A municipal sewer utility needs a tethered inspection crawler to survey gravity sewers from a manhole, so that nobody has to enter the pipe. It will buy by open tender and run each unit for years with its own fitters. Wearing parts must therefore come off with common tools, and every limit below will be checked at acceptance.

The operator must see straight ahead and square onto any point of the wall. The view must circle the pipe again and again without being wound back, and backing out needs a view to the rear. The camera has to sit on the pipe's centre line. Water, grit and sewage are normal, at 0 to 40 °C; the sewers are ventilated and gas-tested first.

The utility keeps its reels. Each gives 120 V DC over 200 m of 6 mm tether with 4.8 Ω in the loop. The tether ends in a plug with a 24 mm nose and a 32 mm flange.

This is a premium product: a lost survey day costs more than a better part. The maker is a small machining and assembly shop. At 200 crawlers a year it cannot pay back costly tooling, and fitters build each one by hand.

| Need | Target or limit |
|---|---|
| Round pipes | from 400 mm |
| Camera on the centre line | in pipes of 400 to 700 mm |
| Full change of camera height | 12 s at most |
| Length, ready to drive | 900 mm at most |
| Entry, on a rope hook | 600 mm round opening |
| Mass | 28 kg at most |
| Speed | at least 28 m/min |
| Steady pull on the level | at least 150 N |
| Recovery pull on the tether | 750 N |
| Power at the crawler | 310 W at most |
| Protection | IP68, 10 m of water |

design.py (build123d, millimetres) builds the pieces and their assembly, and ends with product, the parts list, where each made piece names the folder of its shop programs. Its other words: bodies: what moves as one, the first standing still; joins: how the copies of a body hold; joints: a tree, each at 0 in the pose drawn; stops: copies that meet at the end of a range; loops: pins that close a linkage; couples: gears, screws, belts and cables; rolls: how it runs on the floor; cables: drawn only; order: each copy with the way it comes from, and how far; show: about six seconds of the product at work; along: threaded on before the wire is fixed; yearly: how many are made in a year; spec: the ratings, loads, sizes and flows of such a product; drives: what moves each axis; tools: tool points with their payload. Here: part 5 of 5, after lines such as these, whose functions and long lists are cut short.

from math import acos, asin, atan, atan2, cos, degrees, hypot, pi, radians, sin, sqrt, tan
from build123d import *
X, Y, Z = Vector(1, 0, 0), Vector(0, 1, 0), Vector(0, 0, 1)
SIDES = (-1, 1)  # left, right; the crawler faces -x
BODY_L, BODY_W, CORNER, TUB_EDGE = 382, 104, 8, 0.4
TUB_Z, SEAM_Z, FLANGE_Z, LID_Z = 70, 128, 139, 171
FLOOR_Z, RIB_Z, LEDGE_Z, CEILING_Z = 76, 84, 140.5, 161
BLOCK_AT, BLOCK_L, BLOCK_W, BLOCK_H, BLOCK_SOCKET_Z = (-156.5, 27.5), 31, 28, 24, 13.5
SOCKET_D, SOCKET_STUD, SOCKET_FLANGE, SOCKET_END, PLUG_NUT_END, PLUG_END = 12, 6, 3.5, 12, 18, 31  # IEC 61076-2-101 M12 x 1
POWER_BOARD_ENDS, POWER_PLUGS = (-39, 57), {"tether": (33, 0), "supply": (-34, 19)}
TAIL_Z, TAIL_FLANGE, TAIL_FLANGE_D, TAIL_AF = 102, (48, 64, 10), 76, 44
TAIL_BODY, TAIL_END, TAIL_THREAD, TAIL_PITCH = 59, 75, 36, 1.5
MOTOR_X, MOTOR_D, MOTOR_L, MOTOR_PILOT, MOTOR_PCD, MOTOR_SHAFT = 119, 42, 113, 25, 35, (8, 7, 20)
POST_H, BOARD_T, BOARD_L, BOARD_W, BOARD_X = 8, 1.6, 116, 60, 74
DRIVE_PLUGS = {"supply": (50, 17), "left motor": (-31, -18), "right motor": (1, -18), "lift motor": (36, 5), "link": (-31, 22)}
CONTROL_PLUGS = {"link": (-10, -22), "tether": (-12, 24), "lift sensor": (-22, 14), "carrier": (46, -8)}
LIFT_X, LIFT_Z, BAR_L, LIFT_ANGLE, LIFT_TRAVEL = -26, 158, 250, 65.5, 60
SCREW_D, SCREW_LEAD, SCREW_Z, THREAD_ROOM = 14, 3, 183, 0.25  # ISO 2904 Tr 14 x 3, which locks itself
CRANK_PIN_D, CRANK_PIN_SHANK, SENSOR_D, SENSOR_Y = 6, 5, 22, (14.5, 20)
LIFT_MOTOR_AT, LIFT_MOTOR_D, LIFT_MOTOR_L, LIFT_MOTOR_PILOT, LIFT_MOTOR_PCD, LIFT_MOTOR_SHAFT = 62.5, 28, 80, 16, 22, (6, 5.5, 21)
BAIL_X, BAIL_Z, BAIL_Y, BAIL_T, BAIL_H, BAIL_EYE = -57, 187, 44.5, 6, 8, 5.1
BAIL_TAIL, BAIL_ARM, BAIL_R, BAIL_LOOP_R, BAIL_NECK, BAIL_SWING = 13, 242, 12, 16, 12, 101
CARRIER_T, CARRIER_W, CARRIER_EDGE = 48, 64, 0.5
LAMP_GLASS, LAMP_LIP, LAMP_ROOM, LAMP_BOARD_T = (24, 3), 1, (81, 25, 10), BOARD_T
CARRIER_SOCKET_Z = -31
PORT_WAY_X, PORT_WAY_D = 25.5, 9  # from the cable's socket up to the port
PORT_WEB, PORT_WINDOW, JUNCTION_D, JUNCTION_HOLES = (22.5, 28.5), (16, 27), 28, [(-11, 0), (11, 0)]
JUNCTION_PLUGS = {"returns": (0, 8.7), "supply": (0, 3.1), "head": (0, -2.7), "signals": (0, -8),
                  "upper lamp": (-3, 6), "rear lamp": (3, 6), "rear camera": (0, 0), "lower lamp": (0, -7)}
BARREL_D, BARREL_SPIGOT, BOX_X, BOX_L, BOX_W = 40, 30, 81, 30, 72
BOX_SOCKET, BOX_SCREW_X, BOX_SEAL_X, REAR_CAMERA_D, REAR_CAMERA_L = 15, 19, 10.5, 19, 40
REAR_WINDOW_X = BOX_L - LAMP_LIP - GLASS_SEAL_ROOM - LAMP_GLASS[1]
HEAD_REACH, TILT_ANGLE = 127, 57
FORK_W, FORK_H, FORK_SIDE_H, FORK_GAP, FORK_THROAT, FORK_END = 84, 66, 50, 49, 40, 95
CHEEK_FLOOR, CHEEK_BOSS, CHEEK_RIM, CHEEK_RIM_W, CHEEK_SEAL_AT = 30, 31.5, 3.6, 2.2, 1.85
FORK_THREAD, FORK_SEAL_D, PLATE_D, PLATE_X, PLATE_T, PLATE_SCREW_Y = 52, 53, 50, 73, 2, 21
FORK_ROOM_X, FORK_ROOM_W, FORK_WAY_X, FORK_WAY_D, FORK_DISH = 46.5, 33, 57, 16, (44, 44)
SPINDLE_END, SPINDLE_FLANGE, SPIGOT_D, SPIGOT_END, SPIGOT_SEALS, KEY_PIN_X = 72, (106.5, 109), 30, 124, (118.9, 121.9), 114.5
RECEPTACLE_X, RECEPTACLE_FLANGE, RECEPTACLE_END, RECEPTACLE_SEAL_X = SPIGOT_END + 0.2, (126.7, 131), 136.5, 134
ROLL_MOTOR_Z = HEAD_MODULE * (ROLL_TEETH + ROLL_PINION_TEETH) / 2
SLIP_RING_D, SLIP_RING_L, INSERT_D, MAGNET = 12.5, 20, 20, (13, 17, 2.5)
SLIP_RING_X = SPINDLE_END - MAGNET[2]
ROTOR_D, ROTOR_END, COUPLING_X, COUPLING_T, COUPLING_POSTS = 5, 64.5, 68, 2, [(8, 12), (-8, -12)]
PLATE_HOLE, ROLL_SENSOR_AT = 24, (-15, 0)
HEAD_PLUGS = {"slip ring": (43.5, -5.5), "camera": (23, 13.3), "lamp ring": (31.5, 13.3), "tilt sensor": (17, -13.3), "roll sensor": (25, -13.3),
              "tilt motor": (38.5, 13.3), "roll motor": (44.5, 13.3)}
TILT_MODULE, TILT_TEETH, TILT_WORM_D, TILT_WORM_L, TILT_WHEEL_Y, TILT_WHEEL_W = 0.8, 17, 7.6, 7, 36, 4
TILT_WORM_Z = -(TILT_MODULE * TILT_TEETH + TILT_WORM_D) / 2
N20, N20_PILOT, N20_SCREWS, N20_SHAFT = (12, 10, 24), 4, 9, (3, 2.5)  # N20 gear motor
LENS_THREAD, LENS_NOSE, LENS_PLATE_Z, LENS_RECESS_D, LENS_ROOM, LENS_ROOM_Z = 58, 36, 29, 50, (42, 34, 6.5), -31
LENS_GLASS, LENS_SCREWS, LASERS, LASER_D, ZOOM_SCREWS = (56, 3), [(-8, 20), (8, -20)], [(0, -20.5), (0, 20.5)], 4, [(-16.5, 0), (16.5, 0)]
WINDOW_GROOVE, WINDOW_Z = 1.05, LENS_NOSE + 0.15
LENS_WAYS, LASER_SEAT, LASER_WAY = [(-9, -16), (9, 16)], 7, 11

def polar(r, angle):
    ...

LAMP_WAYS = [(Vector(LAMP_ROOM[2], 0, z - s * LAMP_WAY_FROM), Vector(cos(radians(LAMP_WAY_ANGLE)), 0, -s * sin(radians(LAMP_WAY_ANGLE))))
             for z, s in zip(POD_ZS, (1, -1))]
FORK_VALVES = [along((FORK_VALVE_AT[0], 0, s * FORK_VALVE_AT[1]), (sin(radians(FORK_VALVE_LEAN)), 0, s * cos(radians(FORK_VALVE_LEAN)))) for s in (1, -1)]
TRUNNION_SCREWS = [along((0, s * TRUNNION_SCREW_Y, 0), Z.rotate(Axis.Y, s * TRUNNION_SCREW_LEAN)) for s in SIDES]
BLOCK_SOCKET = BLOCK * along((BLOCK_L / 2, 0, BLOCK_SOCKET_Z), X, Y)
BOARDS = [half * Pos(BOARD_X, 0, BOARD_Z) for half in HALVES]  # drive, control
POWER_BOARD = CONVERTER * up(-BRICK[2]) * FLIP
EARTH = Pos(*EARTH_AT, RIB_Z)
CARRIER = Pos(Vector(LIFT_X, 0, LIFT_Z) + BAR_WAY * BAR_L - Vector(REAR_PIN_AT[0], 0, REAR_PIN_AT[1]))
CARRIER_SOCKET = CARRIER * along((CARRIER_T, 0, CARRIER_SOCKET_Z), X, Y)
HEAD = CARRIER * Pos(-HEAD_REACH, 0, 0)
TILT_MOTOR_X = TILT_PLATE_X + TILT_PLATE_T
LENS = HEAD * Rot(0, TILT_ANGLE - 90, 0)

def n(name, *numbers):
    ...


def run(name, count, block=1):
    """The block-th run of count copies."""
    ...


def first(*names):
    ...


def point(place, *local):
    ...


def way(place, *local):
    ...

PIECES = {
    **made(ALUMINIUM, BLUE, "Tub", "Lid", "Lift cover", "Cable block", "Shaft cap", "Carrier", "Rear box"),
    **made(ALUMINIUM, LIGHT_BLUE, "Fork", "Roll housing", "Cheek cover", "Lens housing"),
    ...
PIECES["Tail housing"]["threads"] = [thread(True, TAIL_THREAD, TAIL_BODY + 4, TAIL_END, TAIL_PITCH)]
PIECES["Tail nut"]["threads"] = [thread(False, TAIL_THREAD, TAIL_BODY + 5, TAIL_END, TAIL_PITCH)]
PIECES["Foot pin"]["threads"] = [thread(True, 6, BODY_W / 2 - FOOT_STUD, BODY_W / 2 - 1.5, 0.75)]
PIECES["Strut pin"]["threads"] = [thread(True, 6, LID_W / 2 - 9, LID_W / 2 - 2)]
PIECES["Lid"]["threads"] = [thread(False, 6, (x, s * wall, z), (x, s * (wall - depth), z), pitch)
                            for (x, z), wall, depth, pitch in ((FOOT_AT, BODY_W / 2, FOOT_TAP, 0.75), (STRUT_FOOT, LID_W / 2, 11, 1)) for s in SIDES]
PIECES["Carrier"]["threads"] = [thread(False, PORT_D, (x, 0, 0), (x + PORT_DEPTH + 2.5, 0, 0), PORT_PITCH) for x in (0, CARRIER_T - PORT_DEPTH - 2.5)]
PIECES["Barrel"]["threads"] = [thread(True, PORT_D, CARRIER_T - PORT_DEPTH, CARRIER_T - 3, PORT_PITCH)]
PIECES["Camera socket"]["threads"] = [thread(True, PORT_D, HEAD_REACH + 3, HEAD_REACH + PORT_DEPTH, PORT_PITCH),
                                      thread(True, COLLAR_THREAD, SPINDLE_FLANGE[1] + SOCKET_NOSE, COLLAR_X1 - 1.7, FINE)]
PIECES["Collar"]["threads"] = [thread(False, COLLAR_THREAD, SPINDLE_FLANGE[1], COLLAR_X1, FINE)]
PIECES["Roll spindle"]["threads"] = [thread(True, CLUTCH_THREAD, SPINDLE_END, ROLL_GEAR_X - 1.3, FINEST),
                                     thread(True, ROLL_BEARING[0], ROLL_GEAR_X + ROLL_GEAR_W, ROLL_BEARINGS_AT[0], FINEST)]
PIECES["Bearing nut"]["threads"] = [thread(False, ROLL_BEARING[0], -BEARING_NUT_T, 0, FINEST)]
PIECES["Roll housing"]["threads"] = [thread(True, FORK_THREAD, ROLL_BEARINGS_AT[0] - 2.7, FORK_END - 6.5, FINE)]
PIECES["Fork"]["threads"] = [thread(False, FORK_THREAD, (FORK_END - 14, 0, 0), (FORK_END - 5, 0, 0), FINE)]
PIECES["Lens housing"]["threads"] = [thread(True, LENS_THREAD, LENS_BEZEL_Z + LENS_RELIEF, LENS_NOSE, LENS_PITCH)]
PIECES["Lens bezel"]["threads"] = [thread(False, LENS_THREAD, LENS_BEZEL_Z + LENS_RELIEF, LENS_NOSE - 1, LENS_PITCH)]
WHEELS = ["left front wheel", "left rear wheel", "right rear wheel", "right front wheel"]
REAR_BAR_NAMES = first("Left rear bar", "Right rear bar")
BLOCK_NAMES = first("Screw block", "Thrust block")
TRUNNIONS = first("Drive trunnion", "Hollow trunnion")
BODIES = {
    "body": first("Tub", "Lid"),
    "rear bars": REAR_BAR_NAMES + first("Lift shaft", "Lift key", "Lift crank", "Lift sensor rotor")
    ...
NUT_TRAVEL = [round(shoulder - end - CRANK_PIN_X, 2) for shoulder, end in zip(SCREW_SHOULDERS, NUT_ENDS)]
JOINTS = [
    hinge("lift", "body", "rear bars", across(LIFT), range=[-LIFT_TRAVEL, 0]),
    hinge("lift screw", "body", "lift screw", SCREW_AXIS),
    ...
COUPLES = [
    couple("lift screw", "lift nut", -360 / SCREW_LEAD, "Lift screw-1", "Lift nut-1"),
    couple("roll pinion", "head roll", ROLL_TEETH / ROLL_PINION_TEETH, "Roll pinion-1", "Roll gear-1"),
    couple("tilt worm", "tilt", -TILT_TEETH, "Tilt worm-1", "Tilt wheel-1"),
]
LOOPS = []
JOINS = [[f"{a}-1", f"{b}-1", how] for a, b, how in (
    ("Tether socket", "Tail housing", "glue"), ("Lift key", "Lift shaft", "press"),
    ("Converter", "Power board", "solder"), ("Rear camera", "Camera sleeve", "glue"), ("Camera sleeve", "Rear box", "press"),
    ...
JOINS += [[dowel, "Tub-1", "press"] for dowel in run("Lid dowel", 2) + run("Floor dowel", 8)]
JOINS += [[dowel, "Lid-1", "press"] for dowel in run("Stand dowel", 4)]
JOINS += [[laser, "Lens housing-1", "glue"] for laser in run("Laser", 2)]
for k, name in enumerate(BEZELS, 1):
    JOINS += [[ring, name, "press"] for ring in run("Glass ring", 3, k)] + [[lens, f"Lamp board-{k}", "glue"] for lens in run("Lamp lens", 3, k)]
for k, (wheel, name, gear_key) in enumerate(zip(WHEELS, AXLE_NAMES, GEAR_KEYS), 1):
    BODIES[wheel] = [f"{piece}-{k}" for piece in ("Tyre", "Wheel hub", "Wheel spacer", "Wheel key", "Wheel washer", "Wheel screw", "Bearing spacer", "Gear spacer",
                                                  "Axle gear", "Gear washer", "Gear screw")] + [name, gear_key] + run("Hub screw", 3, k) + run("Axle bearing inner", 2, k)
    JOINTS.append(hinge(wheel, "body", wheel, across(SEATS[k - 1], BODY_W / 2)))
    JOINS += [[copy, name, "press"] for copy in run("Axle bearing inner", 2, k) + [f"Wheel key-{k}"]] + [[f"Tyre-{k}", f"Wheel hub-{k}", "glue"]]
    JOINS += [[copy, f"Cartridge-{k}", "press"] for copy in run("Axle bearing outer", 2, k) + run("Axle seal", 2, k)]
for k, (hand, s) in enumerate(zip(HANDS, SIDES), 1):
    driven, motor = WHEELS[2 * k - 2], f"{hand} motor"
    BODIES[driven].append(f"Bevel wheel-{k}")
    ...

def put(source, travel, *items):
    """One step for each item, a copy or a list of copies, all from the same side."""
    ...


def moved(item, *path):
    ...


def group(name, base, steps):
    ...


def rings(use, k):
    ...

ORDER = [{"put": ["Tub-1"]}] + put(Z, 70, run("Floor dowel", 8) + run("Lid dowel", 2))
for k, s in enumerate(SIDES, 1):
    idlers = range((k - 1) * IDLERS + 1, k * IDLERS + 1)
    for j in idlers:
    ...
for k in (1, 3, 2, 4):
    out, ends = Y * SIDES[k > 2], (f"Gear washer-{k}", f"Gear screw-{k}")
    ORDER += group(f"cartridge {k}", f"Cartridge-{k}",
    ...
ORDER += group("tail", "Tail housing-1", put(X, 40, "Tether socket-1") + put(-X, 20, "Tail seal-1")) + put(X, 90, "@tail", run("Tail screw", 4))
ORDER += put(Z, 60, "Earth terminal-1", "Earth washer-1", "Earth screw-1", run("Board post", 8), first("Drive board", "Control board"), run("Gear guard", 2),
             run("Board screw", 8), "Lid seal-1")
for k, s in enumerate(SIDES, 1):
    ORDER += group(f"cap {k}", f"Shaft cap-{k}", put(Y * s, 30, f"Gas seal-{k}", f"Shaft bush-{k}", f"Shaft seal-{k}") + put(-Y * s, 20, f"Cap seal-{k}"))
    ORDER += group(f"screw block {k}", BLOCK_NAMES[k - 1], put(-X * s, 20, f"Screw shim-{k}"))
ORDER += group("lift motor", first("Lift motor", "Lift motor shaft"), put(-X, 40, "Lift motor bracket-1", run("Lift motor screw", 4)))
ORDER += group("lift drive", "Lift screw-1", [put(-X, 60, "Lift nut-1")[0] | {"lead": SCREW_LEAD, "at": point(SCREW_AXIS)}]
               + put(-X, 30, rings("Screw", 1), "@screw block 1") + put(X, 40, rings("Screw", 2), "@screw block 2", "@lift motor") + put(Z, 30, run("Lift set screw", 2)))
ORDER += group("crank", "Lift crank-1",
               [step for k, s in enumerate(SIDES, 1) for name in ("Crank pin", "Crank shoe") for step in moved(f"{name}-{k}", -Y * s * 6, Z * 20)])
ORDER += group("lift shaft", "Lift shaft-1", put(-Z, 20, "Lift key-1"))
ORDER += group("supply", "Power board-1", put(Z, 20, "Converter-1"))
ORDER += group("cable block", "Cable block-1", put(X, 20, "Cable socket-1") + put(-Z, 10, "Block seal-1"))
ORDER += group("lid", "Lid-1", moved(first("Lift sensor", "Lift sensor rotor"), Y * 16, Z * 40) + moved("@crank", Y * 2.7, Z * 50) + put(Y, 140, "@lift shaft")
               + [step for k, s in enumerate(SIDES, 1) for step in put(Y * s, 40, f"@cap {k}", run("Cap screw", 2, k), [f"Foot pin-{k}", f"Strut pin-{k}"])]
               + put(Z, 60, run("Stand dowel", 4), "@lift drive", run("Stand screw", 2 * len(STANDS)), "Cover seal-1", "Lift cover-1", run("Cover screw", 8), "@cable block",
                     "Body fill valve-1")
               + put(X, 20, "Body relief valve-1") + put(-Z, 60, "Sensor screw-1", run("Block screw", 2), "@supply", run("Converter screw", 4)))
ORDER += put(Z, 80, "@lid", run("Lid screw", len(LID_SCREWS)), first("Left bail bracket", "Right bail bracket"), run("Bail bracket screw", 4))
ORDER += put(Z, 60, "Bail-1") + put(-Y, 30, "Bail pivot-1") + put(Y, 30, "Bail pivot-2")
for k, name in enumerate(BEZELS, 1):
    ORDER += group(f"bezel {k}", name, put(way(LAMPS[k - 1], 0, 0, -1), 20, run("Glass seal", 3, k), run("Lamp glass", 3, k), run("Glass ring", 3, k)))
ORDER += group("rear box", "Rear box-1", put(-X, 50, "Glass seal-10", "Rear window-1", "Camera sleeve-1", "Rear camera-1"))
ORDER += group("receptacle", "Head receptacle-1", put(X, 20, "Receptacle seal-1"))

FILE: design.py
# Every lead is plugged on the junction board while both ports are open. Socket and barrel are screwed in round the loose ends of their leads,
# which are then plugged onto receptacle and rear camera outside the mouths, and coil up as these go in.
ORDER += group("carrier", "Carrier-1", put(-Y, 40, first("Front pin", "Rear pin")) + put(Y, 40, ["Front pin-2", "Rear pin-2"])
               + put(X, 20, "Cable socket-2", first("Carrier fill valve", "Carrier relief valve"))
               + put(-X, 40, run("Lamp board", 2), run("Lamp board screw", 4), run("Lamp lens", 6), run("Lamp seal", 2) + ["Port seal-1"], "@bezel 1", "@bezel 2",
                     "Junction board-1", run("Junction screw", 2), "Camera socket-1", "@receptacle", "Receptacle ring-1")
               + put(X, 70, run("Screw seal", 4), run("Bezel screw", 4), "Lamp board-3", run("Lamp post", 2), run("Lamp lens", 3, 3), ["Lamp seal-3", "Port seal-2"], "@bezel 3",
                     n("Screw seal", 5, 6), run("Rear bezel screw", 2), "Barrel-1", "Barrel seal-1", run("Box stay", 2), "@rear box", run("Box screw", 2)))
for k, s in enumerate(SIDES, 1):
    ORDER += group(f"rear bar {k}", REAR_BAR_NAMES[k - 1], put(Y * s, 20, f"Rear bush-{k}") + put(Z, 20, f"Pinch screw-{k}")
                   + put(-Y * s, 30, [f"Gas spring tube-{k}", f"Gas spring rod-{k}"], f"Strut sleeve-{k}") + put(Y * s, 30, f"Strut screw-{k}"))
    ORDER += group(f"front bar {k}", f"Front bar-{k}", put(Y * s, 20, n("Front bush", k, k + 2)))
    ORDER += put(Y * s, 60, f"@rear bar {k}") + moved(f"Strut clip-{k}", -X * 12, Y * s * 60) + put(Y * s, 60, f"@front bar {k}")
    ORDER += put(Y, 60, "@carrier") * (k == 1)
    ORDER += moved(n("Pivot clip", k, k + 2, k + 4), -X * 14, Y * s * 60)
ORDER += moved(first("Cable plug", "Plug boot"), X * 10, Z * 30) + put(X, 12, ["Cable plug-2", "Plug boot-2"])

LENS_WAY = way(LENS)
ORDER += group("zoom", "Zoom module-1", put(LENS_WAY, 30, "Lens plate-1", run("Zoom screw", 2)))
ORDER += group("bezel", "Lens bezel-1", put(way(LENS, 0, 0, -1), 20, "Window gasket-1"))
ORDER += group("tilt motor", first("Tilt motor", "Tilt motor shaft"), put(-X, 20, "Tilt plate-1", run("Tilt motor screw", 2)))
ORDER += group("tilt drive", "Tilt block-1", put(-X, 20, rings("Worm", 1)) + put(X, 20, rings("Worm", 2)) + put(-X, 20, "Tilt worm-1")
               + put(X, 40, "Worm snap ring-1", "@tilt motor", run("Tilt plate screw", 2)))
ORDER += group("roll drive", "Motor plate-1", put(-X, 40, first("Roll motor", "Roll motor shaft"), "Roll sensor-1", run("Coupling spacer", 2), "Rotor coupling-1",
                                                  run("Coupling screw", 2)) + put(X, 20, run("Roll motor screw", 2), "Roll sensor screw-1", "Roll pinion-1"))
ORDER += group("roll housing", "Roll housing-1", put(-X, 30, rings("Roll", 2), rings("Roll", 1), "Fork seal-1") + put(X, 20, "Roll seal-1"))
ORDER += group("spindle", "Roll spindle-1", put(Z, 20, "Key pin-1")
               + put(-X, 60, "Collar-1", "@roll housing", "Bearing nut-1", "Bearing keeper-1", run("Keeper screw", 4), "Roll gear-1", "Roll clutch spring-1",
                     "Roll clutch nut-1", first("Slip ring", "Slip ring rotor"), "Roll magnet-1")
               + put(X, 30, "Head plug-1", "Spigot seal-1", "Spigot seal-2"))
for k, s in enumerate(SIDES, 1):
    ORDER += group(f"cheek {k}", f"Cheek cover-{k}", put(-Y * s, 10, f"Cheek seal-{k}"))
ORDER += group("lens housing", "Lens housing-1", put(-Y, 10, "Shank seal-1") + put(Y, 10, "Shank seal-2"))
# The lens housing is hung empty, so that its leads go out through the trunnion. All leads are drawn into the right cheek and plugged there last.
ORDER += group("head", "Fork-1", put(X, 70, "@roll drive", run("Plate screw", 2), "@spindle") + put(-X, 100, "@lens housing")
               + put(-Y, 40, "Trunnion seal-1", rings("Tilt", 1), TRUNNIONS[0]) + put(Y, 40, "Trunnion seal-2", rings("Tilt", 2), TRUNNIONS[1])
               + put(way(LENS * TRUNNION_SCREWS[0]), 40, "Trunnion screw-1") + put(way(LENS * TRUNNION_SCREWS[1]), 40, "Trunnion screw-2")
               + put(LENS_WAY, 80, "@zoom", run("Laser", 2), "Ring board-1", run("Lens plate screw", 2), "Light baffle-1", "Window seal-1", "Lens window-1", "@bezel")
               + put(Y, 10, "Bezel lock screw-1")
               + put(-Y, 40, run("Tilt dowel", 2), "@tilt drive", run("Tilt block screw", 2), "Tilt wheel-1", "Clutch washer-1", "Clutch screw-1", "Cheek screw seal-1",
                     "@cheek 1", run("Cheek screw", 3))
               + put(Y, 40, first("Tilt sensor", "Tilt sensor rotor"), "Head board-1", run("Head board screw", 2), "Cheek screw seal-2", "@cheek 2",
                     run("Cheek screw", 3, 2))
               + put(way(FORK_VALVES[0]), 30, "Head fill valve-1") + put(way(FORK_VALVES[1]), 30, "Head relief valve-1"))
ORDER += put(-X, 50, "@head")
for k in range(1, 5):
    out = Y * SIDES[k > 2]
    ORDER += group(f"wheel {k}", f"Wheel hub-{k}", put(out, 50, f"Tyre-{k}"))
    ORDER += put(out, 80, f"Wheel spacer-{k}", f"Wheel washer-{k}", f"Wheel screw-{k}", f"@wheel {k}", run("Hub screw", 3, k))
ORDER += group("plug", "Tether plug-1", put(-X, 20, "Plug seal-1")) + put(X, 70, "@plug", "Tail nut-1")


# ---------------------------------------------------------------- wiring
def lead(d, colour, body, place, *corners, aside=0):
    """A cable in straight runs from corner to corner, or a little aside of them, bent at a little over three diameters' radius."""
    corners = [Vector(corner) for corner in corners]
    ways = [(b - a).normalized() for a, b in zip(corners, corners[1:])]
    side = ways[0].cross((ways + [Z])[1]).normalized() * aside if aside else Vector()
    marks = [(corners[0] + side, ways[0])]
    for corner, before, after in zip(corners[1:], ways, ways[1:]):
        bend = before.get_angle(after)
        tangent = (3.1 * d + abs(aside)) * tan(radians(bend) / 2)
        marks.append((corner - before * tangent + side, before))
        side = side.rotate(Axis((0, 0, 0), before.cross(after)), bend)
        marks.append((corner + after * tangent + side, after))
    marks.append((corners[-1] + side, ways[-1]))
    return {"d": d, "finish": f"{colour} rubber", "through": [[body, point(place, *at), way(place, *heading)] for at, heading in marks]}


def cores(d, colours, *route):
    """Single cores that run side by side."""
    return [lead(d, colour, *route, aside=(k - (len(colours) - 1) / 2) * d) for k, colour in enumerate(colours)]


def to_socket(board, plug, height):
    """The last corners of a lead: over a board's socket, and down into it."""
    x, y, z = point(board, *plug, BOARD_T)
    return [(x, y, height), (x, y, z)]


def to_drive(name, height):
    return to_socket(BOARDS[0], DRIVE_PLUGS[name], height)


def to_control(name, height):
    return to_socket(BOARDS[1], CONTROL_PLUGS[name], height)


def to_head(name):
    """The same over the head board, in the fork's coordinates."""
    x, down = HEAD_PLUGS[name]
    return [(x, LOOM_Y, -down), (x, CHEEK_BOSS + BOARD_T, -down)]


def to_junction(name, height=0):
    """A socket of the junction board, in the carrier's coordinates."""
    x, z = JUNCTION_PLUGS[name]
    return PORT_WEB[0] - height, -x, z


def service_loop(d, colour, start, end, span, radius, turns):
    """A lead in the carrier that lies coiled about the camera's axis over a span of x."""
    out, quarters = X * (1 if span[1] > span[0] else -1), round(4 * turns)
    rise = (span[1] - span[0]) / quarters
    coil = [(Vector(span[0] + k * rise, *polar(radius, 90 * k)), Vector(rise, *polar(pi * radius / 2, 90 * k + 90)).normalized()) for k in range(quarters + 1)]
    marks = [(Vector(start), out), *coil, (Vector(end), out)]
    return {"d": d, "finish": f"{colour} rubber", "through": [["carrier", point(CARRIER, *at), way(CARRIER, *heading)] for at, heading in marks]}


def through_way(dx, z):
    """From the roll drive's room out into the right cheek."""
    return [(FORK_WAY_X + dx, 10, z), (FORK_WAY_X + dx, LOOM_Y, z)]


HULL, POD, FORK, CAMERA = ("body", Location()), ("carrier", CARRIER), ("fork", HEAD), ("camera", LENS)
PAIR, TRIPLE = ("red", "black"), ("red", "white", "black")
LOOM = TRIPLE + ("grey",)
SOCKET_X, PLUG_X, LOOM_Y = BODY_L / 2 + TAIL_END - 24, BODY_L / 2 + TAIL_END + 40, FORK_W / 2 - 1.2
MOTOR_BACK, LIFT_MOTOR_BACK = MOTOR_X - MOTOR_L, LIFT_X + LIFT_MOTOR_AT + LIFT_MOTOR_L
ROLL_TAGS_X, TILT_TAGS_X = PLATE_X - N20[2] - 1.2, TILT_MOTOR_X + N20[2] + 1.2
RISER = (BLOCK_AT[0] - 0.2, BLOCK_AT[1])
INLET, FORKING = (CARRIER_T - SOCKET_STUD, 0, CARRIER_SOCKET_Z), Vector(PORT_WAY_X, 0, CARRIER_SOCKET_Z)
(UPPER_PADS, UPPER_WAY), (LOWER_PADS, LOWER_WAY) = LAMP_WAYS
POWER_IN, POWER_OUT = (point(POWER_BOARD, *POWER_PLUGS[name], height) for name, height in (("tether", 5), ("supply", BOARD_T)))
DRIVE_IN = point(BOARDS[0], *DRIVE_PLUGS["supply"], 4.2)

# Rails. 120 V, isolated from earth, from the reel. At full load 200 m of tether (4.8 ohm) leave 106 V and 2.9 A at the tail; it could pass 750 W.
#   Tether, ten pins: supply pair, earth, pilot, RS-485 pair and its floating ground, video pair and its screen. Earth is screwed to the tub and the
#   pilot loops back to it; the reel gives its rail only while that loop is whole. The tether's fuse, the insulation monitor and the stop button,
#   which cuts this rail, are in the reel.
#   Power board: fuse F1 5 A, surge diodes and reservoir ahead of the converter.
#   24 V, 12.5 A: converter to drive board, fuse F1 15 A; on by the link to the control board. All loads at their limits draw 11.3 A.
#   3.3 V, 1 A (0.2 A drawn) for controller and link: control board U2, from 24 V by its own fuse F2, so a short outside the hull leaves it up.
#   12 V, 5 A (2.9 A drawn): control board U1, fuse F1 4 A. It leaves the hull on three cores, each behind a resettable fuse: F3 upper and rear
#   lamps, F4 lower lamp and rear camera, F5 head. 9 V, 0.04 A for the video driver: U9. Head and junction boards make their own 3.3 V.
# Link: isolated transceiver U4 with surge diodes and bias; the controller runs on a crystal.
# Drive motors: drive board Q1 to Q6 and Q7 to Q12, red leads; comparators U7 and U8 chop each at 4.5 A. Lift motor, held to 0.64 A: U3, red lead.
#   The bridges brake by shorting the windings, and drop out when the control board hears nothing for 0.5 s.
# Lift sensor: control board J3. Inclinometer and pressure sensor: on the control board.
#   The crawler reverses only with the camera 90 mm or more above its lowest place, unless the operator overrides it.
# The carrier's pressure sensor is on the junction board, and answers on the head's data line.
# Lift cable: control board J4 to J6, M12 cordset, junction board J1 to J3; from there a plugged lead to each lamp, the rear camera and the head.
# Lamps, 0.8 A a pod, front and rear in turn: control board Q1, Q2 and Q3.
# Video of both cameras, on a return of its own: control board switch U7 and balanced line driver U8.
# Head: receptacle, plug and slip ring to head board J1. Roll and tilt motors, 0.4 A: head board U2, at J7 and J6. Tilt and roll sensors: J4 and J5.
#   Through the hollow trunnion: zoom module at J2; lamp ring and lasers, switched apart by Q1 and Q2, at J3, the only 4-way socket.
# A lead that runs alone is a sheathed cable with all its cores, the return among them; only the earth wire is one core.
CABLES = [
    lead(6, "#5be02c", *HULL, (PLUG_X, 0, TAIL_Z), (PLUG_X + 30, 0, TAIL_Z)),
    # inside the tub
    lead(2, "green", *HULL, (SOCKET_X, -4, TAIL_Z - 5), (172.5, -4, TAIL_Z - 5), (172.5, -4, 88), (177.5, -16, RIB_Z + 2.3), point(EARTH, 17, 0, 2.3)),
    lead(3, "grey", *HULL, (SOCKET_X, -6, TAIL_Z), (161, -6, TAIL_Z), (161, -6, 142.5), (30, -6, 142.5), (8, -24, 142.5), *to_control("tether", 142.5)),
    *cores(1.6, PAIR, *HULL, (-MOTOR_BACK, -12, 108), (2.5, -12, 108), (2.5, -12, 150), *to_drive("left motor", 150)),
    *cores(1.6, PAIR, *HULL, (MOTOR_BACK, -6, 108), (-2.5, -6, 108), (-2.5, -6, 155), *to_drive("right motor", 155)),
    lead(3.5, "grey", *HULL, *to_drive("link", 147)[::-1], *to_control("link", 147)),
    # between lid and tub, each with a loop that lets it be plugged with the lid held 90 above its seat
    *cores(1.8, ("orange", "blue"), *HULL, (SOCKET_X, -1, TAIL_Z + 3), (167, -1, TAIL_Z + 3), (167, -1, POWER_IN[2]), (167, 17, POWER_IN[2]), (100, 17, POWER_IN[2]),
           (100, *POWER_IN[1:]), POWER_IN),
    *cores(2.4, PAIR, *HULL, POWER_OUT, (*POWER_OUT[:2], 136.5), (154, POWER_OUT[1], 136.5), (154, *DRIVE_IN[1:]), DRIVE_IN),
    *cores(1.2, PAIR, *HULL, (LIFT_MOTOR_BACK, 3, SCREW_Z), (LIFT_MOTOR_BACK + 8, 3, SCREW_Z), (LIFT_MOTOR_BACK + 8, 17, SCREW_Z), (60, 17, SCREW_Z), (60, 15, 139.5),
           *to_drive("lift motor", 139.5)),
    *cores(0.8, TRIPLE + ("yellow", "blue"), *HULL, (LIFT_X - SENSOR_D / 2, -18.5, LIFT_Z), (-100, -18.5, 155), (-100, -4, 155), *to_control("lift sensor", 152)),
    lead(3, "black", *HULL, *to_control("carrier", 143)[::-1], (-88, 0, 143), (-88, 22, 147), (*RISER, 147), (*RISER, LID_Z + BLOCK_SOCKET_Z),
         point(BLOCK_SOCKET, 0, 0, -SOCKET_STUD)),
    # the loop between the lift bars hangs free; its middle is led by body and bars
    {"d": 6.5, "finish": "black rubber", "through": [
        ["body", point(BLOCK_SOCKET, 0, 0, PLUG_END), [1, 0, 0]],
        ["body", [-71, 23, 219], [0.7, -0.15, 0.7]],
        ["rear bars", [-14, 4, 279], [0, 0, 1]],
        ["carrier", point(CARRIER_SOCKET, 0, 0, PLUG_END), [-1, 0, 0]]]},
    # inside the carrier
    *cores(1, LOOM, *POD, INLET, FORKING, FORKING - UPPER_WAY * 27, to_junction("supply", 12.5), to_junction("supply", BOARD_T)),
    *[service_loop(0.8, colour, Y * aside + to_junction("head", BOARD_T), (RECEPTACLE_END - HEAD_REACH, -aside, -3), (16, 13), 9.5 + aside, 1.5)
      for colour, aside in zip(LOOM, (-1.2, -0.4, 0.4, 1.2))],
    *cores(0.9, PAIR, *POD, LOWER_PADS, LOWER_PADS + LOWER_WAY * 38, (31.8, 0, -7), to_junction("lower lamp")),
    *cores(0.9, PAIR, *POD, UPPER_PADS + Y, UPPER_PADS + Y + UPPER_WAY * 35, (30, 3, 6), to_junction("upper lamp")),
    *cores(0.9, PAIR, *POD, UPPER_PADS - Y + X * (CARRIER_T - 2 * LAMP_ROOM[2]), UPPER_PADS - Y - X, UPPER_PADS - Y + UPPER_WAY * 35, (30, -3, 6),
           to_junction("rear lamp")),
    service_loop(1.5, "grey", to_junction("rear camera"), (BOX_X + REAR_WINDOW_X - 0.5 - REAR_CAMERA_L, 0, 0), (40, 53), 7.5, 2),
    *cores(0.8, LOOM, "carrier", HEAD, (SPIGOT_END - 10, 0, 0), (SLIP_RING_X + SLIP_RING_L, 0, 0)),
    # inside the head
    *cores(0.8, LOOM, *FORK, (ROTOR_END, 0, 0), (FORK_WAY_X, 0, 0), (FORK_WAY_X, LOOM_Y, 0), *to_head("slip ring")),
    *[lead(0.7, colour, *FORK, (ROLL_TAGS_X, s * N20_SCREWS / 2, ROLL_MOTOR_Z), (ROLL_TAGS_X, s * N20_SCREWS / 2, 12 + s / 2), (50, 10, 8), *through_way(0, -5),
           *to_head("roll motor"), aside=0.35 * s) for s, colour in zip(SIDES, PAIR)],
    *cores(0.6, TRIPLE, *FORK, (PLATE_X - 4.5, 0, ROLL_SENSOR_AT[0]), (60, 0, ROLL_SENSOR_AT[0]), *through_way(3, 4), (40, LOOM_Y, 12), *to_head("roll sensor")),
    *[lead(0.7, colour, *FORK, (TILT_TAGS_X, -TILT_WHEEL_Y, TILT_WORM_Z + s * N20_SCREWS / 2), (FORK_WAY_X - 3, -TILT_WHEEL_Y, -3), through_way(-3, -3)[1],
           *to_head("tilt motor"), aside=0.35 * s) for s, colour in zip(SIDES, PAIR)],
    *cores(0.6, TRIPLE, *FORK, (3, CHEEK_BOSS + 3, 8.5), (3, LOOM_Y, 8.5), *to_head("tilt sensor")),
    lead(1.4, "black", *FORK, (0, 15, -1), (0, LOOM_Y, -1), *to_head("camera")),
    *cores(0.6, TRIPLE, *FORK, (0, 15.6, 1), (0, LOOM_Y, 1), *to_head("lamp ring")),
    *cores(0.6, TRIPLE, *CAMERA, (0, 15.6, 0), (9, 16, 12), (*LENS_WAYS[1], LENS_PLATE_Z + PLATE_T)),
    *[core for laser, (x, y) in zip(LASERS, LENS_WAYS)
      for core in cores(0.5, PAIR, *CAMERA, (*laser, LENS_PLATE_Z - LASER_SEAT), (*laser, 19.5), (0, y, 19.5), (x, y, 24), (x, y, LENS_PLATE_Z + PLATE_T))],
]

product = {
    "name": "Pipe inspection crawler",
    "yearly": 200,
    "pieces": PIECES,
    "bodies": BODIES,
    "joins": JOINS,
    "joints": JOINTS,
    "loops": LOOPS,
    "couples": COUPLES,
    "stops": [{"joint": "bail", "at": at, "between": ["Bail-1", "Left bail bracket-1"]} for at in (0, BAIL_SWING)]
    + [{"joint": "lift nut", "at": at, "between": ["Lift nut-1", block]} for block, at in zip(BLOCK_NAMES, NUT_TRAVEL)],
    "rolls": {"along": [-1, 0, 0], "wheels": [[wheel, f"Tyre-{k}"] for k, wheel in enumerate(WHEELS, 1)], "driven_by": WHEELS[0]},
    "drives": [
        *[{"joint": WHEELS[2 * k - 2], "by": [f"Drive motor-{k}", f"Drive motor shaft-{k}"], "rated": 8.2, "peak": 12, "speed": 360} for k in (1, 2)],
        {"joint": "lift", "by": first("Lift motor", "Lift motor shaft"), "rated": 13, "peak": 20, "speed": 6},
        {"joint": "head roll", "by": first("Roll motor", "Roll motor shaft"), "rated": 0.25, "peak": 0.6, "speed": 60},
        {"joint": "tilt", "by": first("Tilt motor", "Tilt motor shaft"), "rated": 0.35, "peak": 0.5, "speed": 35},
    ],
    "tools": [{"on": "Lens window-1", "at": point(LENS, 0, 0, WINDOW_Z + LENS_GLASS[1]), "payload_kg": 0}],
    "cables": CABLES,
    "order": ORDER,
    "show": [
        {"move": {"lift": -LIFT_TRAVEL, "tilt": -TILT_ANGLE}, "seconds": 1.5},
        {"move": {WHEELS[0]: -240, WHEELS[2]: -240}, "seconds": 1.5},
        {"move": {"lift": -10}, "light": True, "seconds": 1.2},
        {"move": {"tilt": 90 - TILT_ANGLE}, "seconds": 0.8},
        {"move": {"head roll": 360}, "seconds": 2},
        {"move": {WHEELS[0]: 0, WHEELS[2]: 0, "lift": 0, "tilt": 0}, "seconds": 1.5},
    ],
    "spec": {"grams": 25000, "volts": 120, "watts": 310, "ip": 68, "loads": [
        {"on": "Bail-1", "newtons": 245, "way": [1, 0, 0], "at": [BAIL_X + BAIL_ARM + BAIL_R + BAIL_NECK + BAIL_LOOP_R, 0, BAIL_Z]},
        {"on": "Tail housing-1", "newtons": 750, "way": [1, 0, 0]},
        {"joint": WHEELS[0], "newton_metres": 12},
        {"joint": "lift", "newton_metres": 20},
        *[{"in": room, "bar": 1.5} for room in first("Tub", "Carrier", "Fork")],
    ]},
}
